Hello,

We supply machine builders, who put our units into their own arc welding and light handling cells. We need a floor-standing six-axis industrial robot arm for them, about 1,000 a year. It is a mid-priced product: cost matters, but the arm must earn its keep in two shifts a day.

It carries 5 kg, with the centre of gravity up to 100 mm in front of the tool flange and 60 mm off its axis. Reach is 1,440 mm from the swivel axis to the wrist centre. We need at least ±150° of swivel, and ±130° of roll, ±100° of tilt and ±270° of turn at the wrist. The three main axes must reach 100°/s and the wrist axes 250°/s. Repeatability is 0.1 mm to ISO 9283.

The tool flange is ISO 9409-1-40-4-M6. Our customers' floors have four M16 anchors on an 800 mm square, and the mounting must stay within 1.1 m square. The arm itself may weigh 250 kg and is lifted in by crane.

It works indoors in a fenced cell, at 5 to 45 °C, among welding dust and some splashing water: IP54. Our control cabinet has a servo drive for each axis and plugs in with a size 16 B power connector and a round signal connector. After a power cut the arm must still know its position, without a homing run. It must hold its pose when power fails, and somebody at the robot must be able to free it by hand. Twelve signals and air at 8 bar have to reach the upper arm for the tool.

We assume that you have the usual machining, sheet-metal, welding, painting and assembly shops, and suppliers for castings, forgings, mouldings, gears, springs, electronics and surface treatment.

Kind regards

## Design

**What 5 kg at 1.44 m asks of the joints**

The payload's centre lies up to 195 mm from the tilt axis: 85 mm to the flange, 100 mm beyond it and 60 mm aside. That is 5 × 9.81 × 0.195 = 9.6 N m on tilt, the same on roll with the hand square to the tube, and 2.9 N m on turn.

Links of 600 and 720 mm give the reach, with the tube 120 mm above the elbow and the shoulder 150 mm ahead of the swivel axis. With the lower arm leaning 70° and the elbow opened by 65°, the wrist centre lies 1,303 mm along the lower arm's line and 196 mm in front of it. From the swivel axis that is 150 + 1,303 sin 70° + 196 cos 70° = 1,441 mm.

**Keeping the elbow's drive off the elbow**

A motor and gearbox at the elbow would be the simplest layout. But the motor and the last gear wheel alone weigh about 9 kg, which adds 50 N m at the shoulder before any housing. So the drive stays on the stand. It turns a 170 mm crank, and a 600 mm rod passes the motion to an equal lever on the elbow housing. The price is an open linkage, and an elbow held between −68 and +70°, where the rod meets buffers on the lower arm.

Held level, the upper arm needs about 93 N m at the elbow, 44 of it for the payload. Its drive gives 380.

**Holding up the lower arm**

Upper arm and payload are estimated at 39 kg. At 70° they load the shoulder with 39 × 9.81 × 0.6 × sin 70° = 216 N m, and the lower arm adds about 25. A counterweight 200 mm behind the shoulder would need 39 × 600 / 200 = 117 kg, which breaks the mass limit.

Two tension springs do it instead. At 70° each is stretched by 139 mm, and at 5.4 N/mm pulls 750 N on a lever of 157 mm, so the pair returns 236 N m. The worst remainder, about 85 N m, comes near 35° of lean. Each spring is 7 mm wire on a 45 mm mean diameter, at 8 × 750 × 45 / (π × 7³) = 250 MPa before curvature is counted.

**One gear set, three times**

Bought precision reducers would have less play, but three in each robot sit badly with a middle price. I use three spur stages in oil, 18:80, 17:85 and 17:108, or 141:1. A 3 N m servo motor then gives 3 × 141 × 0.9 = 380 N m, and 120°/s at 2,820 rpm. The same gears serve swivel, shoulder and crank, so each size runs at 3,000 a year.

At full reach the swivel turns roughly 50 kg m². Its 500 N m peak gives 10 rad/s², so full speed takes 0.2 s.

The second pinion shaft runs in two cups bored 0.1 mm off centre. Turned from outside, they close the last mesh from 0.08 to 0.02 mm of play. Wheels and pinion shafts are carburised 16MnCr5 with ground flanks. Taper roller bearings carry the swivel and both shoulder shafts.

**A slim wrist, driven from behind**

The wrist motors are 70 mm square and 160 mm long, and the wrist is only 116 mm wide. Two of them out there would also add 32 N m at the elbow. All three sit on the elbow housing, where the rear pair counterweighs the tube.

Roll goes through a 22:90 belt and a 17:153 spur pair, 37:1, rated 25 N m. Tilt and turn go through belts to a 15 mm hollow shaft and an 8 mm shaft inside it, then through bevel and spur gears, 46:1. The drives limit them to 20 and 8 N m, with peaks of 35 and 12, to spare the gears. At 280°/s no wrist motor passes 2,140 rpm when its axis moves alone.

**Iron below, aluminium above**

Foot and stand are sand-cast iron: the stand has to hold the gear centres, and neither weighs on the shoulder or elbow. Lower arm, elbow housing and rear cover are sand-cast A356. They have cored rooms, and milled faces where something seats. The wrist housing is investment cast, for its gear room and small cheeks. Connection boxes are die cast; one die serves all three main motors.

The tube is steel, turned to a taper between welded ends. Its wall falls from 5 to 2 mm as the bending moment falls, which keeps the static stress below 2 MPa; stiffness rules here.

Three M16 bolts hold the foot to a 20 mm steel plate, which takes the four anchors. Two bent steel eyes on the stand take the crane's slings.

**Lines through the swivel**

An outside loop would sweep the cell. Instead two power cables, two signal cables, a user cable and an air hose rise through the 58 mm bore of the swivel journal. More than a metre of each lies free in a loop in the foot, so 170° of swivel twists them by less than 170° per metre. The arm's lines pass close to the shoulder and elbow axes and end on the elbow housing. None crosses the three wrist axes.

**Knowing and holding the pose**

Every motor has a resolver and a spring-applied brake. A board in the foot reads the resolvers, and a battery keeps the count of motor turns. One button for all six brakes could let the upper arm sink onto someone while another axis is being freed. So each brake has its own button on the connector panel, which takes two more cores in each power cable. The brakes' four cores are 0.34 mm² instead of 0.75, and the cable stays within the glands' 10 mm. With button 2 or 3 a relay also shorts the windings of motors 2 and 3, so that the arm sinks slowly instead of falling.

The buttons take their 24 V from the cabinet. When that is dead, a relay on the board puts them on a second battery in the foot. Its nine lithium cells give 9 × 2.7 = 24 V under load, and their 1.4 Ah feed one brake and the relay, about 0.6 A, for more than an hour.

A pin stops the swivel just past 170°, and buffers stop the lower arm at 71° and the elbow's rod near both ends of its travel.

**Building and opening it**

The swivel gearbox is built on its cover and closed by the stand; then the foot goes on from below. Lower arm and crank are lowered between the bowls, and the shoulder shafts slide in from both sides. Elbow housing, rod, tube, wrist, belts and wrist motors follow, then springs and harness. Board and batteries are changed through the panel's opening, and hatches show the two rear belts.

**Against the brief**

- Payload at the stated offset: met; at rest it asks 9.6 of roll's 25 N m, 2.9 of turn's 8, and at most 9.6 + 2.9 = 12.5 of tilt's 20, which also bears turn's reaction.
- Reach: met, 1,441 mm.
- Travel: met, with ±170° swivel, ±150° roll, ±115° tilt and ±300° turn.
- Speed: met on each axis alone, at 120 and 280°/s. Tilt and turn add up in motor 6: both at 250°/s need 500 / 6 × 45.7 = 3,810 rpm, and roll adds 170. A 3,000 rpm type would allow only 394°/s for tilt and turn together, so all three wrist motors are 4,000 rpm types. At full speed they give 335 W at 1.6 A, which takes 335 / (√3 × 1.6) = 121 V, plus the drop in the windings, of the 230 V that I count on. Until the buyer confirms that the cabinet's drive runs this type, full speed on tilt and turn together, with or without roll, counts as missed.
- Repeatability: to be tested. It can hold only for poses reached from one side. When the load reverses, a main axis loses about 0.42 mrad, or 0.6 mm at full reach; tilt has about 7 minutes of play and turn 12. It will show on weld paths where the swivel reverses, and stays open: the buyer must say what error his welds allow. If it is less, the swivel needs a pinion split and sprung against play, or a bought reducer.
- Mass: met, 225 of 250 kg without the 157 kg plate. Lifting: eyes are provided; the pose in which the arm hangs level must be worked out and tried.
- Floor and flange: met; the plate is 1,000 mm square with anchors at 800 mm, and the flange follows the standard.
- IP54, 5 to 45 °C and two-shift life: to be tested. Cold takes 0.013 mm of the wrist idlers' 0.03 mm of play. Gear, bearing and spring life must first be worked out for a two-shift weld cycle.
- Cabinet connectors: size 16 B and round, as asked; the buyer must still confirm their contacts and the buttons' 24 V.
- Twelve signals and air: met, by 12-pole connectors and 8 bar couplings at both ends.
- Position after a power cut, and holding: provided, to be tested.
- Release by hand: provided for each axis, with the cabinet live or dead; to be tested. Buttons 2 and 3 can still let the arm sink onto someone caught under it, so whoever presses them must look first. That hazard isn't closed: a warning beside the buttons is needed, and isn't in the model yet. An empty release battery shows only when a button is tried with the cabinet off, which belongs in the yearly service; the board must also be made to report its voltage.
- Price: not costed; castings, gears and motors need quotes before release.

Other weak spots: crank, rod and springs are unguarded, and the fence doesn't help whoever teaches inside it: they need covers, or the buyer's risk assessment must show another way. The thin grinding stock on the hardened pinions must prove itself in a first lot. Some edges of the elbow housing need scraping by hand.

Still to be done:

1. Release by hand: add the warning beside the buttons and the report of the release battery's voltage, then try each button, with the cabinet live and dead. The robot isn't released before that.
2. Wrist motors: have the buyer confirm that the cabinet's drive runs them at 4,000 rpm. Only their order waits for this.
3. The other points left open above: the error that the welds allow, the lifting pose, two-shift life, covers for the linkage, the tests and the quotes.

design.py (build123d, millimetres) builds the pieces and their assembly, and ends with product, the parts list, where each made piece names the folder of its shop programs. Its other words: bodies: what moves as one, the first standing still; joins: how the copies of a body hold; joints: a tree, each at 0 in the pose drawn; loops: pins that close a linkage; couples: gears, screws, belts and cables; springs: their two ends; cables: drawn only; order: each copy with the way it comes from, and how far; show: about six seconds of the product at work; stands: false if it is held, hung or bolted down; mounted: what a wall, door or bench holds; yearly: how many are made in a year; spec: the ratings, loads, sizes and flows of such a product; drives: what moves each axis; tools: tool points with their payload; tolerances: datums, sizes and fits that matter, by piece. Part 1 of 5:

FILE: design.py
"""The robot faces -y. Three spur gearboxes in the stand turn the swivel, the lower arm and the crank of the
parallel rod; three motors on the elbow housing roll the tube and drive the geared wrist through two shafts.
Crank, rod and springs run unguarded: the robot works bolted down in a fenced cell."""
import math
from collections import defaultdict, namedtuple
from contextlib import contextmanager
from functools import cache

from build123d import *


# ---------------------------------------------------------------- links and pose
SHOULDER_Y, SHOULDER_Z = -150, 475
ARM_L, TUBE_RISE, TUBE_L, HAND_L, CRANK_L = 600, 120, 720, 85, 170
LEAN, PITCH, TILT = 16, -6, 60  # lower arm forward of upright, tube below level, flange below the tube

# ---------------------------------------------------------------- fits and threads
PRESS, SNUG, SEAT = 0.04, 0.02, 0.01  # oversize of a shaft under a wheel, under a small wheel, and under a bearing (k6)
SMALL_SEAT, SLIDE = 0.005, 0.01  # oversize of a shaft under a miniature bearing (k5), and play of a ring that slides in (H6)
WAVE_T, MARK = 1.5, (2.5, 1, "dot")  # a wave spring as fitted, and the dots that face each other when an axis stands at zero
GASKET_T, GASKET_GAP, O_RING, SHIM_T = 1, 0.8, 2, 0.5
COARSE = {3: 0.5, 4: 0.7, 5: 0.8, 6: 1, 8: 1.25, 10: 1.5, 12: 1.75, 16: 2}
DRILL_POINT, DOT_POINT, EDGE_BREAK = 140, 118, 0.5
GEAR_ROOM_PIN, CASE_PIN, CARRIER_PIN = (8, 18, 7), (5, 12, 5.5), (4, 12, 5.5)  # locating pins: diameter, length, and how far they stand out
DIAMOND_PLAY, DIAMOND_LAND = 0.03, 0.15  # with lands 0.15 of its diameter wide, a diamond pin takes up 0.03 / (2 x 0.15) = 0.1 each way in the holes' distance
DOWEL_POSITION = 0.02  # the zone for the holes of two round dowels that share a load
NUT_THREAD, NUT_PITCH, NUT_D, NUT_H = 80, 2, 105, 15  # lock nuts of axes 1 and 4
BEARINGS = {"32922": (110, 150, 25), "32920": (100, 140, 25), "32918": (90, 125, 23), "32005": (25, 47, 15),
            "61820": (100, 125, 13), "61818": (90, 115, 13), "61810": (50, 65, 7), "6204": (20, 47, 14),
            "6202": (15, 35, 11), "6003": (17, 35, 10), "6002": (15, 32, 9), "6001": (12, 28, 8), "6903": (17, 30, 7), "6902": (15, 28, 7),
            "6900": (10, 22, 6), "6802": (15, 24, 5), "6800": (10, 19, 5), "4202": (15, 35, 14), "3804": (20, 32, 10), "3001": (12, 28, 12)}  # bore, outside, width
Key = namedtuple("Key", "w h length sunk")  # DIN 6885 A
KEY_12, KEY_8, KEY_6 = Key(12, 8, 22, 5), Key(8, 7, 14, 4), Key(6, 6, 12, 3.5)
KEY_5, KEY_4, KEY_3, PULLEY_KEY = Key(5, 5, 18, 3), Key(4, 4, 8, 2.5), Key(3, 3, 6, 1.8), Key(3, 3, 14, 1.8)

# ---------------------------------------------------------------- floor plate and foot (heights from the foot's sole)
PLATE_W, PLATE_T, PLATE_Y, ANCHOR_PITCH = 1000, 20, -28, 800
FOOT_R, FOOT_RIM, FOOT_TOP, FOOT_SKIRT, FOOT_WALL = 225, 92, 125, 9, 8
FOOT_BACK, FOOT_BOX_W, FOOT_BOX_H, FOOT_SLOPE_Z, FOOT_WELL_R = 395, 364, 185, 60, 236
FOOT_BOLTS, LUG_H = [(0, -245), (200, 210), (-200, 210)], 35
STOP_Y, STOP_D, STOP_SEAT, STOP_TOP = -195, 20, 62, 166
FOOT_PLUG, FOOT_BOSS_Z, JOURNAL_SEAT = (194, 0), 94, 100
PANEL_W, PANEL_H, PANEL_T, BOTTOM_T = 340, 168, 4, 3
LAND_Z, LAND_OUT, LAND_IN, LAND_T = 8, 5, 20, 11  # the flange that the bottom plate seals on: its height, its edges from the skirt's outside, its thickness
BOTTOM_Z = LAND_Z - GASKET_GAP  # the plate's upper face
BOARD_W, BOARD_H, BOARD_T, BOARD_AT, STANDOFF_H = 120, 80, 1.6, (80, 333), 10
BOARD_PLUGS = {"J1": (28, 31), "J2": (24, -31), "J3": (-24, -31), "J4": (-50, 18), "J5": (-50, -18)}  # cabinet, axes 1 to 3, axes 4 to 6, battery, brake release
BATTERY, BATTERY_AT, STRAP_T = (52, 56, 20), (-100, 345), 1.5
RELAY, RELAY_AT, RELAY_EAR, RELAY_STUDS = (42, 28, 36), (-120, 280), 1.5, [(-27, 0), (27, 0)]
RELEASE, RELEASE_AT, RELEASE_STUDS = (54, 54, 38), (-18, 315), [(0, -33), (0, 33)]  # the battery that frees the brakes when the cabinet is dead
CABLE_BORE, STAR_R, JOURNAL_PCD = 58, 17, 80
GRIP_Y, GRIP_H, GRIP_GAP, GRIP_PITCH = 190, 12, 0.6, 14  # the two bars that clamp the harness in the foot
LOOP_R, LOOP_PITCH, LOOP_BEND = 120, 13, 55  # its slack loop: the innermost turn, the step to the next, and the bend up into the journal

# ---------------------------------------------------------------- main gearboxes, 141:1; heights from the gear room's floor
Gear = namedtuple("Gear", "module teeth z0 z1")
# Flanks are ground after hardening. With the box shut, two eccentric sleeves bring the last mesh from 0.08 down to 0.02 at its tightest spot,
# which lets the gears run 19 K warmer than the case. With runout the axis loses 0.026 / 108 + 0.05 / 53 / 6.35 + 0.04 / 40 / 31.8 = 0.42 mrad
# when its load reverses; a pose that is reached from one side (ISO 9283) sees none of that.
BACKLASH, ECCENTRIC = 0.04, 0.1  # play of every spur mesh on its true centres, in modules; throw of a sleeve
MOTOR_PINION, FIRST_WHEEL = Gear(1, 18, 30, 50), Gear(1, 80, 32, 46)
FIRST_PINION, SECOND_WHEEL = Gear(1.25, 17, 1, 22), Gear(1.25, 85, 3, 19)
SECOND_PINION, OUTPUT_WHEEL = Gear(2, 17, 19, 47), Gear(2, 108, 22, 46)
ROOM_H, MOTOR_FACE = 48, 95
SWIVEL_FLOOR, BOWL_FLOOR = 184, 103
SWIVEL_MOTOR, BOWL_MOTOR = (80, 126), (138, -140)  # from the output axis

# ---------------------------------------------------------------- stand
BOWL_R, BOWL_IN, BOWL_BOSS_X, BOWL_BOSS_D = 140, 92, 71, 156
BOWL_FACE = BOWL_FLOOR + ROOM_H
CASE_TOP, DECK_Z, DECK_T, STAR_T = 248, 277, 2, 10
DECK_W, DECK_FACE, DECK_SEAL, DECK_BEARING = 144, DECK_Z - GASKET_GAP, DECK_Z - 14, DECK_Z - 40  # heights of the milled face, the lip seal and the upper bearing
GREASE_RING_T = 0.3
COVER_T, COVER_BOSS, SWIVEL_COVER_H = 13, 54, 50
SPRING_X, SPRING_LUG_Z, LUG_IN, LUG_OUT = 114, 158, 121, 147
MARK_PAD, GAUGE_PAD, LEAN_MARK = (103, 164, 33), (120, 129, 19), 173  # radius, angle and half length of the pads for the zero mark of axis 2 and for a calibration gauge
EYE_T, EYE_W, EYE_BEND, EYE_FOOT, EYE_HEAD = 8, 60, 35, (-14, 15), 78  # lifting eye: 90 MPa under half the robot, a fifth of its strength
TAB_X, TAB_Y, TAB_L, TAB_BEND = (-9, 56), -104, 68, 122  # on the deck plate, carries a line holder
POST_X, POST_Y, POST_L = (-28, 24), 124, 26  # its rear tab, which holds the stand's two cables beside motor 1
HOLDER_X, HOLDER_REACH, HOLDER_EDGE, HOLDER_SCREWS, HOLDER_Y = 19, 22, 8, [(-15, 0), (15, 0)], -86

# ---------------------------------------------------------------- lower arm, crank, rod and springs
HUB_R, HUB_W, HUB_FACE, HUB_PCD, MOUTH_FROM = 110, 120, 69, 76, -140
ARM_W, ARM_FRONT, ARM_BACK, ARM_KNEE, ARM_WALL, ARM_TOP_R, ARM_TOP_X = 100, -84, 22, 480, 7, 28, 52.5
BUFFER_W, BUFFER_T, BUFFER_X, BUFFER_Y = 62, 15, -22, -104
END_STOP_D, END_STOP_H, END_STOP_STUD = 25, 15, 10  # the buffers at the ends of axes 2 and 3
BLOCK_ANGLE, BLOCK_R, BLOCK_X, LEAN_STOP = -12, 126, 59, 71  # the stand's stop block, and the lean at which a horn of the arm meets its buffer
BLOCK_HALF, BLOCK_T, BLOCK_L, BLOCK_SEAT, BLOCK_SCREWS, BLOCK_DOWELS = 20, 30, 36, 82, [(-7.5, 0), (7.5, 0)], [(0, -12), (0, 12)]
ROD_STOPS = [(ARM_BACK + 7, 204), (ARM_BACK + 1, 444)]  # pads on the arm's back: the rod meets one buffer at +70.4 degrees of the elbow and the other at -68.2, each beside an eye
CLAMP_Z, CLAMP_T, CLAMP_REACH, LINE_PITCH = 300, 12, 40, 13  # cable clamp inside the arm
ROD_X, ROD_W, ROD_EYE_D, LEVER_X = -24, 24, 50, -38
WIRE_D, COIL_R, END_R, COILS, END_COILS, CONE_STEPS, SPRING_GAP = 7, 22.5, 13.5, 54, 1.5, 6, 24

# ---------------------------------------------------------------- upper arm (z forward along the tube from above the elbow, y up)
NOSE_D, NOSE_END, CASE_FRONT, CASE_STEP, CASE_BACK, REAR_FACE = 132, 165, 8, -20, -66, -90
EAR_IN, EAR_OUT, EAR_BOSS, EAR_R = 55, 74, 83, 56
TUBE_D, TUBE_END_D, TUBE_BORE, TUBE_FROM, TUBE_END_L, WRIST_L = 110, 104, 100, 172, 14, 125
TUBE_TO = TUBE_L - WRIST_L - TUBE_END_L
ROLL_MOTOR, REAR_MOTOR_R, REAR_ANGLE = (-114, -2), 60, 150  # each motor stands 60 from its large pulley: a belt of 306, with 7 teeth in mesh
ROLL_PINION, ROLL_WHEEL = Gear(1, 17, -12, -1), Gear(1, 153, -10, -2)
BELT_PITCH, BELT_W, BELT_BACK, GROOVE_D, GROOVE_DEPTH, SMALL_PULLEY, LARGE_PULLEY = 3, 9, 1.3, 2, 1.25, 22, 90  # HTD 3M
ROLL_BELT_Z, TILT_BELT_Z, TURN_BELT_Z, PULLEY_W, PULLEY_HUB = -32.5, -49.5, -62.5, 11, 9
PARTITION_R, PARTITION_Z, PARTITION_T = 80.5, -24, 10  # wall between the greased roll gears and the dry belts
HATCH, HATCH_LID, HATCH_SCREWS, HATCH_Z, BELT_SLACK = (44, 20, 5), (65, 29, 5), [(-27, 0), (27, 0)], -51, 3.5  # openings beside the pulleys of motors 5 and 6
OUTER_SHAFT_D, OUTER_SHAFT_BORE, INNER_SHAFT_D = 15, 9.6, 8
PULLEY_SEAT = BEARINGS["6802"][2] / 2  # the turn pulley's bearing ends this far to each side of its belt's middle
OUTER_SHAFT_Z, INNER_SHAFT_Z = (TURN_BELT_Z - PULLEY_SEAT, TUBE_L - 140), (-77, TUBE_L - 100)
GUIDE_AT, GUIDE_T, GUIDE_SLOTS, GUIDE_RING, USER_PLUG = (-106, -70), 10, (-49, -91), (-125, -49, -195), (-137, -70)

# ---------------------------------------------------------------- wrist (from its centre; the spur gears' z runs outward along axis 5)
BARREL_D, CHEEK_IN, CHEEK_OUT, CHEEK_FLOOR, CHEEK_BORE, WRIST_W = 92, 18, 48, 29, 82, 114
TILT_HALF, NECK_D, NECK_END, TRUNNION_PCD = 17, 42, 71, 40
WRIST_PCD, CARRIER_D, CARRIER_IN, CARRIER_OUT, CARRIER_BACK = 94, 84, 17, 30, -138
SPUR_IN, SPUR_OUT = 31, 39
WRIST_PINION, WRIST_WHEEL = Gear(1, 17, SPUR_IN, SPUR_OUT), Gear(1, 76, SPUR_IN, SPUR_OUT)
TILT_IDLER, TURN_IDLER = Gear(1, 54, SPUR_IN, SPUR_OUT), Gear(1, 40, SPUR_IN, SPUR_OUT)  # paired by tooth thickness, so that one pair of shims suits both
Bevel = namedtuple("Bevel", "module teeth mate width")
BEVEL_PINION, BEVEL_WHEEL, MITRE = Bevel(1.5, 16, 40, 7), Bevel(1.5, 40, 16, 7), Bevel(1.75, 16, 16, 6.5)  # the mitres' flanks see 1,200 MPa at 8 N m, 1,470 at 12
BEVEL_ADDENDUM, BEVEL_DEDENDUM = 0.85, 1.05  # of the module
BEVEL_BACKLASH = 0.01  # off each tooth; they are lapped in pairs and shimmed. With the spur gears, axis 5 has 7 minutes of play and axis 6 has 12
FLANGE_D, FLANGE_T, FLANGE_RECESS, FLANGE_PCD = 50, 13, 25, 40  # ISO 9409-1-40-4-M6

# ---------------------------------------------------------------- motors and their connection boxes
Motor = namedtuple("Motor", "side length flange pilot pcd screw shift box_screws")  # shift: how far it slides to set its mesh or tension its belt
MAIN_MOTOR = Motor(100, 109, 12, 80, 115, 8, 0.5, [(-35, 24), (-35, -24), (42, -8)])
WRIST_MOTOR = Motor(70, 160, 8, 50, 80, 5, 1.6, [(0, 27), (0, -27)])
BOX_H, BOX_WALL, GLAND_FLOOR, LID_T, SOCKET_Y, EARTH_BOSS = 33, 3, 5, 2, 11, 14
Casing = namedtuple("Casing", "corners screws glands motors motor opening wall earth")
MAIN_BOX = Casing([(-55, -52, 44), (107, -52, 44), (107, 52, 44), (-55, 52, 44)],
                  [(-27, 42), (-27, -42), (44, 45), (44, -45), (100, 0)],
                  [(70, -34), (85, -14), (85, 14), (70, 34)], [0], MAIN_MOTOR, 68, (37, 100), (24, -39))
ROLL_BOX = Casing([(-42, -39, 10), (92, -39, 10), (92, 39, 10), (-42, 39, 10)],
                  [(x, y) for x in (-33, 29, 84) for y in (-31, 31)],
                  [(72, -13), (48, -13), (48, 13), (72, 13)], [0], WRIST_MOTOR, 44, (25, 90), (14, -27))
REAR_BOX = Casing([(-97, -39, 12), (97, -39, 12), (97, 39, 12), (-97, 39, 12)],
                  [(x, y) for x in (-88, 0, 88) for y in (-31, 31)],
                  [], [-REAR_MOTOR_R, REAR_MOTOR_R], WRIST_MOTOR, 44, (-32, 32), (-22, -26))
REAR_GLANDS = [(0, -13), (0, 13)]


# ================================================================ sketches and features
X, Y, Z = Vector(1, 0, 0), Vector(0, 1, 0), Vector(0, 0, 1)
CUT, SHARP = Mode.SUBTRACT, True
Hole = namedtuple("Hole", "at way d depth kind pitch")  # kind: drill, tap, ream, seat (a fine bore), thread (cut into a seat), recess or dot
Turned = namedtuple("Turned", "outer inner", defaults=[None])  # (radius, z) corners with z rising


def polar(r, angle, centre=(0, 0)):
    return centre[0] + r * math.cos(math.radians(angle)), centre[1] + r * math.sin(math.radians(angle))


def ring(d, count, first=0, centre=(0, 0)):
    """Places evenly spaced on a circle."""
    return [polar(d / 2, first + 360 * k / count, centre) for k in range(count)]


def seat(d):
    """The bore that grips a bearing's outer ring (N6)."""
    return d - (0.03 if d > 100 else 0.015 if d > 30 else 0.01)


def bearing_of(point):
    return math.degrees(math.atan2(point[1], point[0]))


def outline(*corners):
    """A polygon through (x, y) corners; a third number rounds that corner."""
    with BuildSketch() as sketch:
        Polygon(*[c[:2] for c in corners], align=None)
        for x, y, radius in (c for c in corners if len(c) > 2):
            fillet(sketch.vertices().sort_by_distance((x, y, 0))[0], radius)
    return sketch.sketch


def oblong(x0, x1, y0, y1, radius=0):
    return outline(*[(x, y, radius) if radius else (x, y) for x, y in ((x0, y0), (x1, y0), (x1, y1), (x0, y1))])


def square(side, radius=0):
    return oblong(-side / 2, side / 2, -side / 2, side / 2, radius)


def rounded_corners(w, h, r):
    return [(x * w / 2, y * h / 2, r) for x, y in ((-1, -1), (1, -1), (1, 1), (-1, 1))]


def hull(*circles):
    """The outline of a band laid round (x, y, radius) circles, listed anticlockwise."""
    pairs = list(zip(circles, circles[1:] + circles[:1]))
    normals = [bearing_of((b[0] - a[0], b[1] - a[1])) - math.degrees(math.acos((a[2] - b[2]) / math.dist(a[:2], b[:2]))) for a, b in pairs]
    with BuildSketch() as sketch:
        with BuildLine():
            for (a, b), before, after in zip(pairs, normals[-1:] + normals, normals):
                ThreePointArc(*[polar(a[2], before + (after - before) % 360 * f, a) for f in (0, 0.5, 1)])
                Line(polar(a[2], after, a), polar(b[2], after, b))
        make_face()
    return sketch.sketch


def disc(d, *places):
    with BuildSketch() as sketch:
        with Locations(*(places or [(0, 0)])):
            Circle(d / 2)
    return sketch.sketch


def hexagon(flats, within=0):
    """A hexagon, or what lies between it and a circle."""
    with BuildSketch() as sketch:
        if within:
            Circle(within / 2)
        RegularPolygon(flats / 2, 6, major_radius=False, mode=CUT if within else Mode.ADD)
    return sketch.sketch


def slab(sketch, a, b, plane=Plane.XY, draft=0, edge=0, mode=Mode.ADD):
    """Extrudes the sketch from height a to b over the plane, drafted away from a, with its far edge rounded."""
    with BuildPart() as lump:
        extrude([f if f.normal_at().Z > 0 else -f for f in sketch.faces()], abs(b - a), taper=draft)
        if edge:
            fillet(lump.edges().group_by(Axis.Z)[-1], edge)
    add(plane.offset(a).location * (lump.part if b > a else lump.part.mirror(Plane.XY)), mode=mode)


def spun(corners, plane=Plane.XY, mode=Mode.ADD):
    """Revolves (radius, z) corners about the plane's normal."""
    with BuildPart() as lump:
        revolve(Plane.XZ * outline(*corners), Axis.Z)
    add(plane.location * lump.part, mode=mode)


def steps(z, *lands, edge=0.5, bore=False):
    """The corners of a shaft or bore that starts at z and has (diameter, end) lands, with a lead-in on each open edge unless the land is SHARP."""
    corners, out = [], -1 if bore else 1
    for k, (d, end, *sharp) in enumerate(lands):
        drops = [out * (d - lands[j][0]) / 2 if 0 <= j < len(lands) else 2 * edge for j in (k - 1, k + 1)]
        first, last = (min(edge, drop / 2, (end - z) / 3) if drop > 0.2 and not sharp else 0 for drop in drops)
        corners += [(d / 2 - out * first, z), (d / 2, z + first)] if first else [(d / 2, z)]
        corners += [(d / 2, end - last), (d / 2 - out * last, end)] if last else [(d / 2, end)]
        z = end
    return corners


def bores(z, *lands, edge=0.5):
    return steps(z, *lands, edge=edge, bore=True)


def turn(profile):
    spun(profile.outer + (profile.inner or [(0, profile.outer[0][1]), (0, profile.outer[-1][1])])[::-1])


def holes(plane, places, d, depth, kind="drill", pitch=None):
    """Holes that go into the plane, against its normal."""
    pitch = pitch or (COARSE[d] if kind == "tap" else 0)
    return [Hole(plane.from_local_coords((x, y, 0)), -plane.z_dir, d, depth, kind, pitch) for x, y in places]


def pilot(hole):
    """Diameter and full depth of the drill that opens a hole."""
    return {"tap": (round((hole.d - hole.pitch) * 20) / 20, hole.depth + 2 * hole.pitch),
            "ream": (round(hole.d - 0.2, 1), hole.depth + 1)}.get(hole.kind, (hole.d, hole.depth))


def lead_in(hole):
    """The chamfer at the mouth of a seat or reamed hole."""
    return {"seat": 1 if hole.d > 70 else 0.5, "ream": 0.3 * (hole.d > 3)}.get(hole.kind, 0)


def zero_mark(radius, angle, z):
    """A dot in a face that looks outward from the z axis."""
    return holes(Plane((*polar(radius, angle), z), z_dir=(*polar(1, angle), 0)), O, *MARK)


def drill(table):
    cutters = []
    for hole in table:
        edge = lead_in(hole)
        corners = [(0, 0), (hole.d / 2 + edge, 0), *[(hole.d / 2, edge)] * bool(edge), (hole.d / 2, hole.depth)]
        d, depth = pilot(hole)
        if d < hole.d:
            corners += [(d / 2, hole.depth), (d / 2, depth)]
        point = 0 if hole.kind in ("seat", "thread", "recess") else d / 2 / math.tan(math.radians((DOT_POINT if hole.kind == "dot" else DRILL_POINT) / 2))
        with BuildPart() as cutter:
            spun(corners + [(0, depth + point)], Plane(hole.at, z_dir=hole.way))
        cutters.append(cutter.part)
    add(cutters, mode=CUT)


def rim_of(part, plane):
    """The outer edges of the largest face in a plane."""
    faces = [face for face in part.faces().filter_by(plane) if abs(plane.to_local_coords(face.center()).Z) < 0.001]
    return max(faces, key=lambda face: face.area).outer_wire().edges()


def top(z):
    return Plane.XY.offset(z)


def under(z, places, *hole):
    """Holes that go up into a face at z."""
    return holes(Plane((0, 0, z), X, -Z), [(x, -y) for x, y in places], *hole)


def beside(x, way, places, *hole):
    """Holes at (y, z) places in a face at x that looks along +x or -x."""
    return holes(Plane((x, 0, 0), Y * way, X * way), [(y * way, z) for y, z in places], *hole)


def rim_face(x, radius, angle, centre=(0, 0)):
    """A face that looks outward from an axis along x."""
    return Plane((x, *polar(radius, angle, centre)), X, (0, *polar(1, angle)))


def flank(module, teeth, radius, backlash):
    """Half the angle that an involute tooth of 20 degrees fills at a radius."""
    pitch, pressure = module * teeth / 2, math.radians(20)
    roll = math.acos(min(1, pitch * math.cos(pressure) / radius))
    return math.degrees((math.pi / 2 - backlash / module) / teeth + math.tan(pressure) - pressure - math.tan(roll) + roll)


def tip(gear):
    return gear.module * (gear.teeth + 2)


def apart(a, b):
    return a.module * (a.teeth + b.teeth) / 2


def thinning(gear):
    """What comes off each tooth's thickness."""
    return BACKLASH * gear.module / 2


def tooth_gap(module, teeth, dedendum, backlash):
    """One gap between involute teeth, about +x."""
    pitch = module * teeth / 2
    root, crest = pitch - dedendum * module, pitch + 1.3 * module
    start = max(root, pitch * math.cos(math.radians(20)))
    side = [polar(r, 180 / teeth - flank(module, teeth, r, backlash)) for r in (root, *[start + (crest - start) * (k / 5) ** 1.5 for k in range(6)])]
    with BuildSketch() as sketch:
        with BuildLine():
            for way in (1, -1):
                low, *curve = [(x, way * y) for x, y in side]
                Spline(*curve)
                if start > root:
                    Line(low, curve[0])
            for x, y in (side[0], side[-1]):
                Line((x, y), (x, -y))
        make_face()
    return sketch.sketch


def cut_teeth(gear):
    """Spur teeth, the first on +x."""
    with BuildPart() as gap:
        slab(tooth_gap(gear.module, gear.teeth, 1.25, thinning(gear)), gear.z0, gear.z1)
    with PolarLocations(0, gear.teeth, 180 / gear.teeth):
        add(gap.part, mode=CUT)


def cone_of(bevel):
    """Pitch angle, cone distance, and the scale of the teeth's small end."""
    distance = bevel.module * math.hypot(bevel.teeth, bevel.mate) / 2
    return math.atan2(bevel.teeth, bevel.mate), distance, 1 - bevel.width / distance


def on_cone(bevel, height, size=1):
    """(radius, z from the apex) at so many modules above the pitch cone."""
    angle, distance, _ = cone_of(bevel)
    up = height * bevel.module
    return size * (distance * math.sin(angle) + up * math.cos(angle)), size * (distance * math.cos(angle) - up * math.sin(angle))


def crown(bevel):
    """The tip cone's corners at the small and the large end."""
    return on_cone(bevel, BEVEL_ADDENDUM, cone_of(bevel)[2]), on_cone(bevel, BEVEL_ADDENDUM)


def bevel_gap(bevel):
    """The gap's section on the back cone, about the xz plane."""
    angle, distance, _ = cone_of(bevel)
    back = Plane((0, 0, distance / math.cos(angle)), (math.cos(angle), 0, -math.sin(angle)), (math.sin(angle), 0, math.cos(angle)))
    return (back * tooth_gap(bevel.module, bevel.teeth / math.cos(angle), BEVEL_DEDENDUM, BEVEL_BACKLASH)).face()


def cut_bevel_teeth(bevel):
    """Straight bevel teeth with their apex at the origin, the first on +x."""
    with BuildPart() as gap:
        loft([scale(bevel_gap(bevel), size, about=(0, 0, 0), mode=Mode.PRIVATE).face() for size in (cone_of(bevel)[2] - 0.13, 1.2)], ruled=True)
    with PolarLocations(0, bevel.teeth, 180 / bevel.teeth):
        add(gap.part, mode=CUT)


Keyed = namedtuple("Keyed", "key d z")  # a key on +x of a shaft of diameter d, with its middle at z


def key_outline(key):
    reach = (key.length - key.w) / 2
    return hull((0, -reach, key.w / 2), (0, reach, key.w / 2))


def keyseat(keyed):
    slab(Pos(0, keyed.z) * key_outline(keyed.key), keyed.d / 2 - keyed.key.sunk, keyed.d / 2 + 1, Plane.YZ, mode=CUT)


def keyway_top(keyed):
    return keyed.d / 2 - keyed.key.sunk + keyed.key.h + 0.2


def keyway(keyed):
    slab(oblong(0, keyway_top(keyed), -keyed.key.w / 2, keyed.key.w / 2), keyed.z - 40, keyed.z + 40, mode=CUT)


Hex = namedtuple("Hex", "flats z0 z1")


def cut_hexagon(head):
    slab(hexagon(head.flats, 2 * head.flats), head.z0, head.z1, mode=CUT)


def bent(thickness, start, heading, *moves):
    """The edge view of bent sheet along its middle: a move is a straight length or an (angle, inside radius) bend."""
    sides, at = ([], []), start
    for move in moves:
        if isinstance(move, tuple):
            hand = math.copysign(90, move[0])
            centre = polar(move[1] + thickness / 2, heading + hand, at)
            stations = [(polar(move[1] + thickness / 2, heading - hand + move[0] * f, centre), heading + move[0] * f) for f in (0, 0.5, 1)]
        else:
            stations = [(at, heading), (polar(move, heading, at), heading)]
        for side, way in zip(sides, (90, -90)):
            side.append([polar(thickness / 2, h + way, p) for p, h in stations])
        at, heading = stations[-1]
    with BuildSketch() as sketch:
        with BuildLine():
            for points in sides[0] + sides[1] + [[s[0][0] for s in sides], [s[-1][-1] for s in sides]]:
                ThreePointArc(*points) if len(points) == 3 else Line(*points)
        make_face()
    return sketch.sketch


O = [(0, 0)]


# ================================================================ floor plate and foot
ANCHORS = [(x * ANCHOR_PITCH / 2, PLATE_Y + y * ANCHOR_PITCH / 2) for x in (-1, 1) for y in (-1, 1)]
FLOOR_PLATE_HOLES = holes(top(PLATE_T), FOOT_BOLTS, 16, PLATE_T + 4, "tap")


def make_floor_plate():
    with BuildPart() as plate:
        slab(Pos(0, PLATE_Y) * square(PLATE_W, 5), 0, PLATE_T)
        chamfer(rim_of(plate, top(PLATE_T)), EDGE_BREAK)
        slab(disc(18, *ANCHORS), 0, PLATE_T, mode=CUT)
        drill(FLOOR_PLATE_HOLES)
    return plate.part


SLOPE_RUN = FOOT_BOX_H - FOOT_SLOPE_Z
SLOPE = Plane((0, FOOT_BACK - SLOPE_RUN / 2, FOOT_SLOPE_Z + SLOPE_RUN / 2), X, (0, 1, 1))
PANEL_SCREWS = [(x * (PANEL_W / 2 - 9), y * (PANEL_H / 2 - 9)) for x in (-1, 0, 1) for y in (-1, 1)]
LAND_MID = (LAND_OUT + LAND_IN) / 2
BOTTOM_SCREWS = [(way * x, y) for way in (1, -1) for x, y in [*[polar(FOOT_R - LAND_MID, angle) for angle in (-75, -45, -15, 15)], (181, 150), (FOOT_BOX_W / 2 - LAND_MID, 265),
                                                              (FOOT_BOX_W / 2 - 15, FOOT_BACK - 15), (56, FOOT_BACK - LAND_MID)]]
JOURNAL_SCREWS, EARTH_AT, SWIVEL_MARK = ring(JOURNAL_PCD, 8, 22.5), (0, 74), -15
FOOT_DIMPLES, RIM_DIMPLE = [(x * 158, y * 20) for x in (-1, 1) for y in (-1, 1)], (-176, 112)  # small blind holes beside the ribs and on the rim
SPIGOT_D, SPIGOT_GAP = 100, 0.5  # the journal stands on its spigot, with its shoulder clear of the foot
RING_DEPTH = 0.75 * O_RING - SPIGOT_GAP  # of the step for the O-ring under that shoulder
FOOT_HOLES = (holes(top(FOOT_TOP), O, SPIGOT_D + 2.7 * O_RING, RING_DEPTH, "recess") + holes(top(FOOT_TOP - RING_DEPTH), O, SPIGOT_D, 5 - RING_DEPTH, "seat")
              + holes(top(FOOT_TOP - 5), O, CABLE_BORE, 25, "seat") + zero_mark(91.2, SWIVEL_MARK, FOOT_TOP - 4)
              + holes(top(FOOT_TOP - 5), JOURNAL_SCREWS, 11, 24) + holes(top(FOOT_BOSS_Z), [(0, STOP_Y)], STOP_D, FOOT_BOSS_Z - STOP_SEAT, "seat")
              + holes(top(FOOT_BOSS_Z), [FOOT_PLUG], 16, 20, "tap") + under(0, FOOT_BOLTS, 18, LUG_H + 1)
              + under(LAND_Z, BOTTOM_SCREWS, 5, 10, "tap") + holes(SLOPE, PANEL_SCREWS, 5, 14, "tap") + under(JOURNAL_SEAT, [EARTH_AT], 6, 14, "tap")
              + holes(top(FOOT_RIM + 7), FOOT_DIMPLES, 5, 3, "dot") + holes(top(FOOT_RIM), [RIM_DIMPLE], 5, 1.5, "dot"))


def foot_plan(inset):
    return hull((0, 0, FOOT_R - inset), (150, 232, 22 - inset), (-150, 232, 22 - inset))


def foot_outline(inset):
    """The skirt, round drum and rear box."""
    with BuildSketch() as plan:
        add(foot_plan(inset))
        add(oblong(inset - FOOT_BOX_W / 2, FOOT_BOX_W / 2 - inset, 150, FOOT_BACK - inset, max(14 - inset, 3)))
    return plan.sketch


def foot_land():
    with BuildSketch() as land:
        add(foot_outline(LAND_OUT))
        add(foot_outline(LAND_IN), mode=CUT)
    return land.sketch


def foot_box(inset, z0):
    """The rear box, with the well that the stand's gear case sweeps through and the slope for the panel."""
    half, back, roof = FOOT_BOX_W / 2 - inset, FOOT_BACK - inset, FOOT_BOX_H - inset
    with BuildPart() as box:
        slab(outline((half, back, 10), (-half, back, 10), (-half, 170 + inset / 2, 14), (-50, 20 + inset, 14), (50, 20 + inset, 14), (half, 170 + inset / 2, 14)),
             z0, roof, draft=1.5, edge=4)
        spun([(0, 119 - inset), (FOOT_WELL_R + inset, 119 - inset, 6), (FOOT_WELL_R + inset + 3, 200), (0, 200)], mode=CUT)
        slab(square(500), -1.5 * inset, 150, SLOPE, mode=CUT)
    return box.part


@cache
def foot_skin():
    with BuildPart() as skin:
        slab(foot_plan(0), FOOT_SKIRT, FOOT_RIM, draft=1.5, edge=10)
        spun([(0, 80), (182, 80), (182, FOOT_RIM), (92, 115), (90, FOOT_TOP), (0, FOOT_TOP)])
        add(foot_box(0, FOOT_SKIRT))
        with BuildPart(mode=Mode.PRIVATE) as ribs:
            slab(oblong(-185, 185, -11, 11), 85, 123, draft=8)
            spun([(0, 80), (180, 80), (180, FOOT_RIM + 1), (100, 122), (0, 122)], mode=Mode.INTERSECT)
        add(ribs.part)
        slab(disc(38, (0, STOP_Y), FOOT_PLUG), 84, FOOT_BOSS_Z, draft=5)
        slab(hull((*FOOT_BOLTS[0], 27), (50, -205, 8), (-50, -205, 8)), FOOT_SKIRT, LUG_H, draft=2, edge=4)
        for x, y in FOOT_BOLTS[1:]:
            slab(Pos(x, y) * oblong(-24, 24, -205, 46, 20), FOOT_SKIRT, LUG_H, draft=2, edge=4)
    return skin.part


@cache
def foot_room():
    with BuildPart() as room:
        slab(foot_plan(FOOT_WALL), 0, FOOT_RIM - FOOT_WALL, draft=1.5, edge=6)
        spun([(0, 70), (178, 70), (178, FOOT_RIM - FOOT_WALL), (110, JOURNAL_SEAT), (0, JOURNAL_SEAT)])
        add(foot_box(FOOT_WALL, 0))
        slab(oblong(20 - PANEL_W / 2, PANEL_W / 2 - 20, 18 - PANEL_H / 2, PANEL_H / 2 - 18, 10), -20, 6, SLOPE)
        for angle in (0, 45, 135, 180, 225, 270, 315):
            slab(outline((62, 125), (62, 72), (175, 26), (218, 26), (218, 125)), -5, 5, Plane.XZ.rotated((0, 0, angle)), mode=CUT)
        slab(disc(44, (0, STOP_Y - 2), (FOOT_PLUG[0] + 3, 0)), 50, FOOT_RIM, mode=CUT)
        slab(foot_land(), 0, LAND_Z + LAND_T, mode=CUT)
        slab(disc(13, *BOTTOM_SCREWS), LAND_Z, LAND_Z + 17, mode=CUT)  # keep the screws' holes blind
        slab(hull((0, 0, 52), (*EARTH_AT, 11)), JOURNAL_SEAT, FOOT_TOP, draft=-5, mode=CUT)  # seat for the journal's screws and the earth screw
    return room.part


def foot_casting():
    with BuildPart() as foot:
        add(foot_skin())
        add(foot_room(), mode=CUT)
        slab(foot_land(), FOOT_SKIRT, LAND_Z)
        slab(disc(42, *FOOT_BOLTS), FOOT_SKIRT, 0, draft=3)
    return foot.part


def make_foot():
    with BuildPart() as foot:
        add(foot_casting())
        chamfer(rim_of(foot, SLOPE) + rim_of(foot, top(FOOT_TOP)), EDGE_BREAK)
        drill(FOOT_HOLES)
    return foot.part


BOARD_SCREWS = [(x * (BOARD_W / 2 - 5), y * (BOARD_H / 2 - 5)) for x in (-1, 1) for y in (-1, 1)]
STANDOFFS = [(BOARD_AT[0] + x, BOARD_AT[1] + y) for x, y in BOARD_SCREWS]
STRAP_STUDS = [(x * (BATTERY[0] / 2 + 14), 0) for x in (-1, 1)]
GRIP_STUDS = [(x * 3.5 * GRIP_PITCH, GRIP_Y) for x in (-1, 1)]
BOTTOM_PLATE_HOLES = (holes(top(BOTTOM_T), STANDOFFS, 4.2, 4) + holes(top(BOTTOM_T), GRIP_STUDS, 5, 4)
                      + holes(Plane((*BATTERY_AT, BOTTOM_T)), STRAP_STUDS, 4, 4) + holes(Plane((*RELAY_AT, BOTTOM_T)), RELAY_STUDS, 4, 4)
                      + holes(Plane((*RELEASE_AT, BOTTOM_T)), RELEASE_STUDS, 4, 4))


def make_bottom_plate():
    with BuildPart() as plate:
        slab(foot_outline(LAND_OUT), 0, BOTTOM_T)
        slab(disc(5.5, *BOTTOM_SCREWS), 0, BOTTOM_T, mode=CUT)
        drill(BOTTOM_PLATE_HOLES)
    return plate.part


def make_bottom_gasket():
    with BuildPart() as sheet:
        slab(foot_land(), 0, GASKET_T)
        slab(disc(5.5, *BOTTOM_SCREWS), 0, GASKET_T, mode=CUT)
    return sheet.part


POWER_AT, SIGNAL_AT, USER_AT, AIR_AT = (-68, 0), (128, -38), (-128, 38), (84, -38)
BUTTONS_AT = [(x, y) for y in (4, 38) for x in (8, 44, 80)]  # one for each brake: axes 1 to 3 above axes 4 to 6
POWER_SCREWS = [(x, y) for x in (-16, 16) for y in (-51.5, 51.5)]  # 103 x 32, of a size 16 B bulkhead housing
POWER_FLANGE, POWER_CUT_OUT = rounded_corners(43, 114, 4), rounded_corners(36, 86, 3)
TETHERS = [(x + 22 * math.copysign(1, -x), y - 12) for x, y in (SIGNAL_AT, USER_AT)]  # screws for the dust caps' cords
PANEL_HOLES = (holes(top(PANEL_T), [SIGNAL_AT, USER_AT, *BUTTONS_AT], 20, 8, "tap", 1.5) + holes(top(PANEL_T), [AIR_AT], 16, 8, "tap", 1.5)
               + holes(top(PANEL_T), [(POWER_AT[0] + x, y) for x, y in POWER_SCREWS] + TETHERS, 4, 6, "tap"))


def make_connector_panel():
    with BuildPart() as panel:
        slab(oblong(-PANEL_W / 2, PANEL_W / 2, -PANEL_H / 2, PANEL_H / 2, 5), 0, PANEL_T)
        chamfer(rim_of(panel, top(PANEL_T)), EDGE_BREAK)
        slab(Pos(POWER_AT) * outline(*POWER_CUT_OUT), 0, PANEL_T, mode=CUT)  # cut-out for a size 16 B housing
        slab(disc(5.5, *PANEL_SCREWS), 0, PANEL_T, mode=CUT)
        drill(PANEL_HOLES)
    return panel.part


def make_measuring_board():
    with BuildPart() as board:
        slab(oblong(-BOARD_W / 2, BOARD_W / 2, -BOARD_H / 2, BOARD_H / 2), 0, BOARD_T)
        slab(disc(3.2, *BOARD_SCREWS), 0, BOARD_T, mode=CUT)
    return board.part


STRAP_W, STRAP_FOOT = 24, 18
STRAP_RUN = [STRAP_FOOT, (90, STRAP_T), BATTERY[2] - 3 * STRAP_T, (-90, STRAP_T), BATTERY[0] - 2 * STRAP_T,
             (-90, STRAP_T), BATTERY[2] - 3 * STRAP_T, (90, STRAP_T), STRAP_FOOT]
STRAP_START = -BATTERY[0] / 2 - 2 * STRAP_T - STRAP_FOOT


def make_battery_strap():
    with BuildPart() as strap:
        slab(bent(STRAP_T, (STRAP_START, STRAP_T / 2), 0, *STRAP_RUN), -STRAP_W / 2, STRAP_W / 2, Plane.XZ)
        slab(disc(4.5, *STRAP_STUDS), 0, STRAP_T, mode=CUT)
    return strap.part


GRIP_LANES = [((k - 2.5) * GRIP_PITCH, d) for k, d in enumerate((10, 10, 9, 8, 8, 10))]  # two power cables, the user's, two for signals, the hose
GRIP_BAR_HOLES = holes(Plane((0, GRIP_H, CLAMP_T / 2), X, Y), [(x, 0) for x, _ in GRIP_STUDS], 5.5, GRIP_H + 1)
BORE_LINER = Turned(steps(-4, (63, 0), (CABLE_BORE + 2 * PRESS, 18), edge=0.8), [(29.5, -4), (27.6, -3.3), (26.4, -1.9), (26, 0), (26, 17), (27, 18)])


def make_grip_bar():
    with BuildPart() as bar:
        slab(oblong(-4 * GRIP_PITCH, 4 * GRIP_PITCH, 0, GRIP_H, 1), 0, CLAMP_T)
        for x, d in GRIP_LANES:
            slab(disc(d - 0.3, (x, GRIP_H + GRIP_GAP / 2)), 0, CLAMP_T, mode=CUT)
        drill(GRIP_BAR_HOLES)
    return bar.part


def make_bore_liner():  # a bell mouth that keeps the harness off the iron
    with BuildPart() as liner:
        turn(BORE_LINER)
    return liner.part


STOP_PIN = Turned(steps(0, (STOP_D + PRESS, STOP_TOP - STOP_SEAT), edge=1))


def make_stop_pin():
    with BuildPart() as pin:
        turn(STOP_PIN)
    return pin.part


# ================================================================ main gearboxes
Train = namedtuple("Train", "second first motor")


def lay_train(motor, first_r, first_way, second_way):
    """The centres of the two pinion shafts between the output axis and the motor."""
    def swing(a, b, across):
        return math.degrees(math.acos((a * a + b * b - across * across) / (2 * a * b)))

    second_r = apart(OUTPUT_WHEEL, SECOND_PINION)
    first = bearing_of(motor) + first_way * swing(first_r, math.hypot(*motor), apart(FIRST_WHEEL, MOTOR_PINION))
    second = first + second_way * swing(first_r, second_r, apart(SECOND_WHEEL, FIRST_PINION))
    return Train(polar(second_r, second), polar(first_r, first), motor)


SWIVEL, BOWL = lay_train(SWIVEL_MOTOR, 157, 1, 1), lay_train(BOWL_MOTOR, 169, 1, -1)
SWIVEL_MOTOR_TURN, BOWL_MOTOR_TURN = 90, -45  # where each motor's connection box points
OUTPUT_KEY, SECOND_KEY, FIRST_KEY = Keyed(KEY_12, 104, 35), Keyed(KEY_8, 25, 10), Keyed(KEY_5, 17, 35)
HUB_SCREWS, HUB_DOWELS = ring(HUB_PCD, 6, 30), ring(HUB_PCD, 2)
OUTPUT_BLANK = Turned(steps(22, (tip(OUTPUT_WHEEL), 46, SHARP), (112, ROOM_H)), bores(22, (104, ROOM_H), edge=1))
OUTPUT_HOLES = holes(top(OUTPUT_WHEEL.z1), ring(160, 8, 22.5), 32, 24.5, "recess")  # lighten it, and let the oil through
SECOND_BLANK = Turned(steps(3, (tip(SECOND_WHEEL), 19, SHARP)), bores(3, (25, 19)))
FIRST_BLANK = Turned(steps(22, (30, 32), (tip(FIRST_WHEEL), 46, SHARP)), bores(22, (17, 46)))
SECOND_SHAFT = Turned(steps(-14, (20 + SEAT, 0), (25 + PRESS, 19), (tip(SECOND_PINION), 47, SHARP), (27, ROOM_H), (20 + SEAT, 62)))
FIRST_SHAFT = Turned(steps(-11, (15 + SEAT, 0), (18, 1), (tip(FIRST_PINION), 22, SHARP), (17 + PRESS, ROOM_H), (15 + SEAT, 59)))
CUP_FLOOR, CAGE_D, CAGE_ROOM = -19, 131, 5  # shoulder of the inner 32920, and the room that its cage needs behind it
SHOULDER_SHAFT = Turned(steps(-39, (49.9, HUB_FACE - BOWL_FLOOR), (100 + PRESS, CUP_FLOOR + 25), (112, 22), (104 + 2 * PRESS, ROOM_H), (100 + PRESS, 73), edge=1),
                        bores(-39, (40, -24), (54, 73)))
SHOULDER_SHAFT_HOLES, SHOULDER_SHAFT_DOWELS = holes(top(73), HUB_SCREWS, 11, 108), under(HUB_FACE - BOWL_FLOOR, HUB_DOWELS, 8, 10, "ream")
JOURNAL_FOOT = FOOT_TOP - SWIVEL_FLOOR
JOURNAL = Turned(steps(JOURNAL_FOOT - 5, (SPIGOT_D - 0.14, JOURNAL_FOOT + SPIGOT_GAP), (120, -32), (110 + PRESS, 22), (104 + 2 * PRESS, ROOM_H), (90 + SEAT, 74), (77, 79), (NUT_THREAD, 91), edge=1),
                 bores(JOURNAL_FOOT - 5, (CABLE_BORE, 91), edge=2))
JOURNAL_THREAD = (NUT_THREAD, NUT_PITCH, 91, 79)
JOURNAL_HOLES = under(JOURNAL_FOOT - 5, JOURNAL_SCREWS, 10, 19, "tap")
LOCK_NUT = Turned(steps(0, (100, 1.5), (NUT_D, NUT_H), edge=1), bores(0, (NUT_THREAD, NUT_H), edge=0))
LOCK_NUT_HOLES = holes(top(NUT_H), ring(92, 4), 6, 8)  # for a pin wrench


# A sleeve is a cup with a bearing set off its centre. It is turned from outside by its stem, whose nut then clamps its floor to the casting.
Sleeve = namedtuple("Sleeve", "bore relief depth d length stem nut_z head")  # z runs from its mouth; nut_z is the casting's outside
SECOND_SLEEVE = Sleeve(47 + SLIDE, 37, 14, 53, 17, 10, 23, Hex(7, 28.5, 32.5))

ROLL_SLEEVE = Sleeve(19 + SLIDE, 15, 5, 23, 7, 6, 10, Hex(4, 13.5, 16.5))
STEM_RING, NUT_SEAT_D, SPOT = 12, 24, 2  # bore of the O-ring under a second sleeve's floor, and the spot face for its nut


def sleeve_thread(sleeve):
    pitch = COARSE[sleeve.stem]
    return sleeve.stem, pitch, sleeve.head.z0, sleeve.length + 2 * pitch


def sleeve_blank(sleeve):
    stem, pitch, _, neck_end = sleeve_thread(sleeve)
    return Turned(steps(0, (sleeve.d - SLIDE, sleeve.length), (stem - 1.6 * pitch, neck_end), (stem, sleeve.head.z1)))


def sleeve_holes(sleeve):
    centre = [(-ECCENTRIC, 0)]
    return under(0, centre, sleeve.bore, sleeve.depth, "seat") + under(0, centre, sleeve.relief, sleeve.depth + 0.5, "recess")


def sleeve_dot(sleeve):
    """Marks the thick side, so that both sleeves of a shaft are turned alike."""
    return holes(top(sleeve.head.z1), [(sleeve.head.flats / 4, 0)], 1, 0.5)


def make_sleeve(sleeve):
    with BuildPart() as cup:
        turn(sleeve_blank(sleeve))
        cut_hexagon(sleeve.head)
        drill(sleeve_holes(sleeve) + sleeve_dot(sleeve))
    return cup.part


def make_second_sleeve():
    return make_sleeve(SECOND_SLEEVE)


def make_roll_sleeve():
    return make_sleeve(ROLL_SLEEVE)


def thick_side(train):
    """Square to the last mesh and toward the first shaft, so that closing the one mesh hardly changes the other."""
    return bearing_of(train.second) + math.copysign(90, Vector(train.second).cross(Vector(train.first)).Z)


def sleeve_centre(train):
    return polar(ECCENTRIC, thick_side(train), train.second)


def shafts_of(train):
    return [("Second", "6204", train.second), ("First", "6202", train.first)]


def make_lock_nut():  # a lip seal runs on its ground rim, and the locking compound seals its thread
    with BuildPart() as nut:
        turn(LOCK_NUT)
        drill(LOCK_NUT_HOLES)
    return nut.part


def make_wheel(blank, gear, keyed, table=()):
    with BuildPart() as wheel:
        turn(blank)
        cut_teeth(gear)
        keyway(keyed)
        if table:
            drill(table)
    return wheel.part


def make_pinion_shaft(blank, gear, keyed):
    with BuildPart() as shaft:
        turn(blank)
        cut_teeth(gear)
        keyseat(keyed)
    return shaft.part


def make_output_wheel():
    return make_wheel(OUTPUT_BLANK, OUTPUT_WHEEL, OUTPUT_KEY, OUTPUT_HOLES)


def make_second_wheel():
    return make_wheel(SECOND_BLANK, SECOND_WHEEL, SECOND_KEY)


def make_first_wheel():
    return make_wheel(FIRST_BLANK, FIRST_WHEEL, FIRST_KEY)


def make_second_shaft():
    return make_pinion_shaft(SECOND_SHAFT, SECOND_PINION, SECOND_KEY)


def make_first_shaft():
    return make_pinion_shaft(FIRST_SHAFT, FIRST_PINION, FIRST_KEY)


def make_shoulder_shaft():
    with BuildPart() as shaft:
        turn(SHOULDER_SHAFT)
        keyseat(OUTPUT_KEY)
        drill(SHOULDER_SHAFT_HOLES + SHOULDER_SHAFT_DOWELS)
    return shaft.part


def make_journal():
    with BuildPart() as journal:
        turn(JOURNAL)
        keyseat(OUTPUT_KEY)
        drill(JOURNAL_HOLES)
    return journal.part


# ================================================================ stand and its covers
SHOULDER_SIDE = Plane((0, SHOULDER_Y, SHOULDER_Z), Y, X)
PROUD_BOLTS = [(-50, -120), (50, -120), (126, -86), (129, 0), (128, 80), (-102, 86), (-129, 0), (-126, -86)]
SUNK_BOLTS = [(106, 166), (-55, 181)]  # these pass over the stop pin
SWIVEL_BOLTS, SWIVEL_DOWELS = PROUD_BOLTS + SUNK_BOLTS, [(90, -101), (-124, 44)]
BOWL_BOLTS = [polar(BOWL_R - 10, 20 + 37 * k) for k in range(7)] + [(22, -158), (104, -200), (198, -175), (197, -81)]
BOWL_DOWELS = [polar(BOWL_R - 10, 112), (-20, -136)]
DECK_SCREWS, SWIVEL_FILLER = ring(150, 4, 45), (-64, 96)
OIL_PLUGS = [polar(104, 68), (72, -162)]  # filler and drain
SWIVEL_NIPPLE = Plane((-DECK_W / 2, 40, DECK_SEAL - 1.5), -Y, -X)  # its way opens between the upper bearing of axis 1 and the lip seal
SLEEVE_BOSS_Z, SLEEVE_BOSS_X = SWIVEL_FLOOR + ROOM_H + WAVE_T + SECOND_SLEEVE.nut_z + SPOT, BOWL_FLOOR - SECOND_SLEEVE.nut_z  # the bosses that the sleeves' stems come out of


def motor_screws(motor, centre=(0, 0), turned=0):
    return ring(motor.pcd, 4, 45 + turned, centre)


def motor_mount(cutting, motor, centre, turned=0):
    """Under a motor's flange: room for its pilot to slide, for a main motor with a step that squeezes the O-ring by a quarter; and tapped holes."""
    pilot_room = cutting([centre], motor.pilot + 2 * BELT_SLACK + 1, 4, "recess") if motor is WRIST_MOTOR else (
        cutting([centre], motor.pilot + motor.shift, 4, "recess") + cutting([centre], motor.pilot + 2.7 * O_RING, 0.75 * O_RING, "recess"))
    return pilot_room + cutting(motor_screws(motor, centre, turned), motor.screw, 2 * motor.screw, "tap")


def pinion_seats(cutting, train, sprung=False, set_back=0):
    """Seats for the second shaft's sleeve and the first shaft's bearing, deeper where wave springs lie. set_back: how far the face lies behind the gear room's."""
    (_, d, width), sleeve, centre = BEARINGS["6202"], SECOND_SLEEVE, [sleeve_centre(train)]
    deeper = WAVE_T * sprung - set_back
    floor = sleeve.length + deeper
    in_floor = cutting(centre, STEM_RING + 2 * O_RING, 0.75 * O_RING, "recess") + cutting(centre, sleeve.stem + 0.5, sleeve.nut_z - sleeve.length + 1.5)
    return (cutting(centre, sleeve.d, floor, "seat") + [hole._replace(at=hole.at + hole.way * floor) for hole in in_floor]
            + cutting([train.first], d + SLIDE, width + deeper, "seat") + cutting([train.first], d - 8, width + deeper + 0.5, "recess"))


def bowl_holes(way):
    def into(x):
        return lambda places, *hole: beside(way * x, way, [(SHOULDER_Y + y, SHOULDER_Z + z) for y, z in places], *hole)

    cup = BOWL_FLOOR + CUP_FLOOR
    return (into(BOWL_FLOOR - 1)(O, seat(140), -CUP_FLOOR - 1, "seat") + into(cup)(O, CAGE_D, CAGE_ROOM, "recess") + into(cup - CAGE_ROOM)(O, 120, 12, "seat")
            + pinion_seats(into(BOWL_FLOOR - 1), BOWL, set_back=1)
            + into(BOWL_FACE)(BOWL_BOLTS, 8, 15, "tap") + into(BOWL_FACE)(BOWL_DOWELS, 8, 12, "ream") + into(LUG_OUT)([(0, SPRING_LUG_Z)], 10, 30, "tap"))


STAND_HOLES = (bowl_holes(1) + bowl_holes(-1) + holes(top(DECK_FACE), O, 130, DECK_FACE - DECK_SEAL, "seat")
               + holes(top(DECK_SEAL), O, seat(125), DECK_SEAL - DECK_BEARING + GREASE_RING_T, "seat") + holes(top(DECK_BEARING), O, 114, 8, "recess")
               + holes(top(DECK_FACE), DECK_SCREWS, 5, 12, "tap") + holes(top(SWIVEL_FLOOR + MOTOR_FACE), [SWIVEL.motor], 40, 48, "recess")
               + motor_mount(lambda *hole: holes(top(SWIVEL_FLOOR + MOTOR_FACE), *hole), MAIN_MOTOR, SWIVEL.motor)
               + pinion_seats(lambda *hole: under(SWIVEL_FLOOR + ROOM_H + 1, *hole), SWIVEL, sprung=True, set_back=1)
               + holes(top(SLEEVE_BOSS_Z), [sleeve_centre(SWIVEL)], NUT_SEAT_D, SPOT, "recess")
               + holes(top(CASE_TOP), [SWIVEL_FILLER], 19, 1.5, "recess") + holes(top(CASE_TOP - 1.5), [SWIVEL_FILLER], 12, 18, "tap", 1.5)
               + under(SWIVEL_FLOOR, SWIVEL_BOLTS, 8, 16, "tap") + under(SWIVEL_FLOOR, SWIVEL_DOWELS, 8, 13, "ream"))
SHOULDER_AXIS = (SHOULDER_Y, SHOULDER_Z)
BLOCK = Plane(SHOULDER_SIDE.location * Rot(0, 0, BLOCK_ANGLE) * Pos(BLOCK_R, 0, BLOCK_SEAT))
BLOCK_SEAT_HOLES = holes(BLOCK.reverse(), BLOCK_SCREWS, 8, 16, "tap") + holes(BLOCK.reverse(), BLOCK_DOWELS, 8, 10, "ream")  # blind, 8 short of the oil
BLOCK_FACES = [Plane((0, way * BLOCK_HALF, BLOCK_X - BLOCK_SEAT), X, Y * way) for way in (1, -1)]
STOP_BLOCK_HOLES = (holes(top(0), BLOCK_SCREWS, 8.5, BLOCK_L + 1) + holes(top(0), BLOCK_DOWELS, 8, 10, "ream")
                    + [hole for face in BLOCK_FACES for hole in holes(face, O, 6, END_STOP_STUD + 2, "tap")])
STAND_JIG_HOLES = (holes(rim_face(85, *GAUGE_PAD[:2], SHOULDER_AXIS), ring(16, 2, 90), 5, 10, "tap")
                   + holes(rim_face(85, *MARK_PAD[:2], SHOULDER_AXIS), [(0, MARK_PAD[0] * math.tan(math.radians(MARK_PAD[1] - LEAN_MARK)))], *MARK)
                   + BLOCK_SEAT_HOLES + holes(SWIVEL_NIPPLE, O, 6, 7, "tap") + holes(SWIVEL_NIPPLE, O, 2.5, 26))


def swivel_plan():
    return hull((0, 0, 140), (128, -88, 13), (128, 82, 13), (110, 156, 22), (*SWIVEL.first, 62), (*SWIVEL.second, 79), (-128, 44, 13), (-128, -88, 13))


def bowl_plan(inset=0):
    return hull((0, 0, BOWL_R - inset), (*BOWL.motor, 80 - inset), (*BOWL.first, 67 - inset))


@cache
def bowl_room():
    with BuildPart() as room:
        slab(bowl_plan(20), BOWL_FACE + 5, BOWL_FLOOR - 1, SHOULDER_SIDE, edge=22)
    return room.part


@cache
def swivel_room():
    with BuildPart() as room:
        slab(hull((0, 0, 117), (*SWIVEL.motor, 26), (*SWIVEL.first, 47), (*SWIVEL.second, 60)), SWIVEL_FLOOR - 5, SWIVEL_FLOOR + ROOM_H + 1, edge=4)
    return room.part


@cache
def stand_casting():
    with BuildPart() as side:
        slab(bowl_plan(), BOWL_FACE, BOWL_IN, SHOULDER_SIDE, edge=40)
        slab(disc(BOWL_BOSS_D), BOWL_IN + 2, BOWL_BOSS_X, SHOULDER_SIDE, edge=3)
        slab(hull((*BOWL.second, 33), (*BOWL.first, 26)), BOWL_IN + 8, SLEEVE_BOSS_X, SHOULDER_SIDE, edge=4)
        slab(outline((-99, 196), (20, 196), (20, 300), (-120, 420), (-185, 420), (-170, 360, 100)), 73, 139, Plane.YZ, edge=4)  # leg
        slab(outline((-102, 262, 6), (-30, 262, 6), (-146, 384, 6)), 60, 90, Plane.YZ, edge=4, mode=CUT)
        slab(Pos(BOWL.second) * oblong(-36, 30, -14, 14, 6), SLEEVE_BOSS_X, 72, SHOULDER_SIDE, mode=CUT)  # room for the sleeve's nut
        slab(oblong(-14, 14, 110, SPRING_LUG_Z + 13, 4), LUG_IN, LUG_OUT, SHOULDER_SIDE)
        slab(oblong(-14, 14, 195, 217, 2), 135, 158, Plane.YZ, edge=1.5)  # lug for the machining fixture
    with BuildPart() as stand:
        spun([(0, 240), (139, 240), (139, 258, 6), (80, 272), (0, 272)])
        slab(oblong(-80, 80, -150, 0), 200, 300, mode=Mode.INTERSECT)
        slab(swivel_plan(), SWIVEL_FLOOR, CASE_TOP, edge=5)
        slab(hull((*SWIVEL.second, 31), (*SWIVEL.first, 25)), CASE_TOP - 1, SLEEVE_BOSS_Z, edge=4)  # over the pinion shafts' bearings
        add([side.part, side.part.mirror(Plane.YZ)])
        slab(square(DECK_W, 16), 240, DECK_FACE)
        slab(oblong(-76, 76, -30, 20), 240, DECK_FACE - 3)  # ties the deck to the legs
        for way in (1, -1):  # ribs from the legs to the deck's rear corners
            slab(hull((way * 112, 18, 5), (way * 64, 62, 5)), CASE_TOP - 1, CASE_TOP + 6, edge=3)
        slab(Pos(SWIVEL.motor) * square(MAIN_MOTOR.side, 16), 236, SWIVEL_FLOOR + MOTOR_FACE)
        for radius, angle, half in (MARK_PAD, GAUGE_PAD):
            slab(Rot(0, 0, angle) * outline((radius - 36, -0.65 * half), (radius, -half), (radius, half), (radius - 36, 0.65 * half)), 76, BOWL_FLOOR, SHOULDER_SIDE)
        slab(outline(*rounded_corners(BLOCK_T + 4, 2 * BLOCK_HALF + 4, 3)), 0, 28, BLOCK)  # boss for the stop block
        add([bowl_room(), bowl_room().mirror(Plane.YZ), swivel_room()], mode=CUT)
        slab(hull(*[(*at, 11) for at in BLOCK_SCREWS]), 15, 28, BLOCK, edge=3)  # in the oil room, over the ends of the block's screws
    return stand.part


def make_stand():
    with BuildPart() as stand:
        add(stand_casting())
        chamfer([edge for way in (1, -1) for edge in rim_of(stand, Plane.YZ.offset(way * BOWL_FACE))], EDGE_BREAK)
        drill(STAND_HOLES + STAND_JIG_HOLES)
    return stand.part


def make_stop_block():  # takes 6 kN when the drive stalls against it: the dowels bear the shear, and each screw 3.5 kN of the tilt
    with BuildPart() as block:
        slab(oblong(-BLOCK_T / 2, BLOCK_T / 2, -BLOCK_HALF, BLOCK_HALF), -BLOCK_L, 0)
        drill(STOP_BLOCK_HOLES)
    return block.part


SWIVEL_DRAIN, SWIVEL_BOSS_H = (-82, 76), SECOND_SLEEVE.nut_z + SPOT
SWIVEL_COVER_HOLES = (pinion_seats(lambda *hole: holes(top(0), *hole), SWIVEL) + holes(top(0), SWIVEL_DOWELS, 8, 8, "ream")
                      + holes(top(0), SWIVEL_BOLTS, 9, 16) + holes(top(0), O, 138, 9, "recess")
                      + under(-SWIVEL_COVER_H, O, seat(150), 43, "seat") + under(-COVER_T, SUNK_BOLTS, 15, 6, "recess") + under(-COVER_T, PROUD_BOLTS, 15, 1.5, "recess")
                      + under(-SWIVEL_BOSS_H, [sleeve_centre(SWIVEL)], NUT_SEAT_D, SPOT, "recess"))
SWIVEL_COVER_JIG_HOLES = under(-COVER_T, [SWIVEL_DRAIN], 12, 17, "tap", 1.5) + zero_mark(95.6, SWIVEL_MARK, 8 - SWIVEL_COVER_H)


@cache
def swivel_cover_casting():
    with BuildPart() as cover:
        slab(swivel_plan(), 0, -COVER_T, draft=2, edge=2)
        slab(disc(196), -5, -SWIVEL_COVER_H, draft=4, edge=5)
        slab(hull((0, 50, 45), (*SWIVEL.first, 25), (*SWIVEL.second, 33)), -5, -SWIVEL_BOSS_H, draft=4, edge=4)
        slab(oblong(-18, 18, 80, 200, 6), -5, -42, draft=3, edge=3)  # lug that meets the stop pin just past 170 degrees
        slab(disc(NUT_SEAT_D + 4, SWIVEL.second), -SWIVEL_BOSS_H, -45, draft=-4, mode=CUT)  # room for the sleeve's nut
    return cover.part


def make_swivel_cover():
    with BuildPart() as cover:
        add(swivel_cover_casting())
        drill(SWIVEL_COVER_HOLES + SWIVEL_COVER_JIG_HOLES)
    return cover.part


COVER_PAD, COVER_LOBES, PLUG_Z, CAP_D, CAP_T, SLEEVE_BOSS_H = MOTOR_FACE - ROOM_H, ring(158, 3, 11), 27, 130, 10, 33
COVER_BULGE = polar(98, 200)  # a blind boss in front of the bearing's
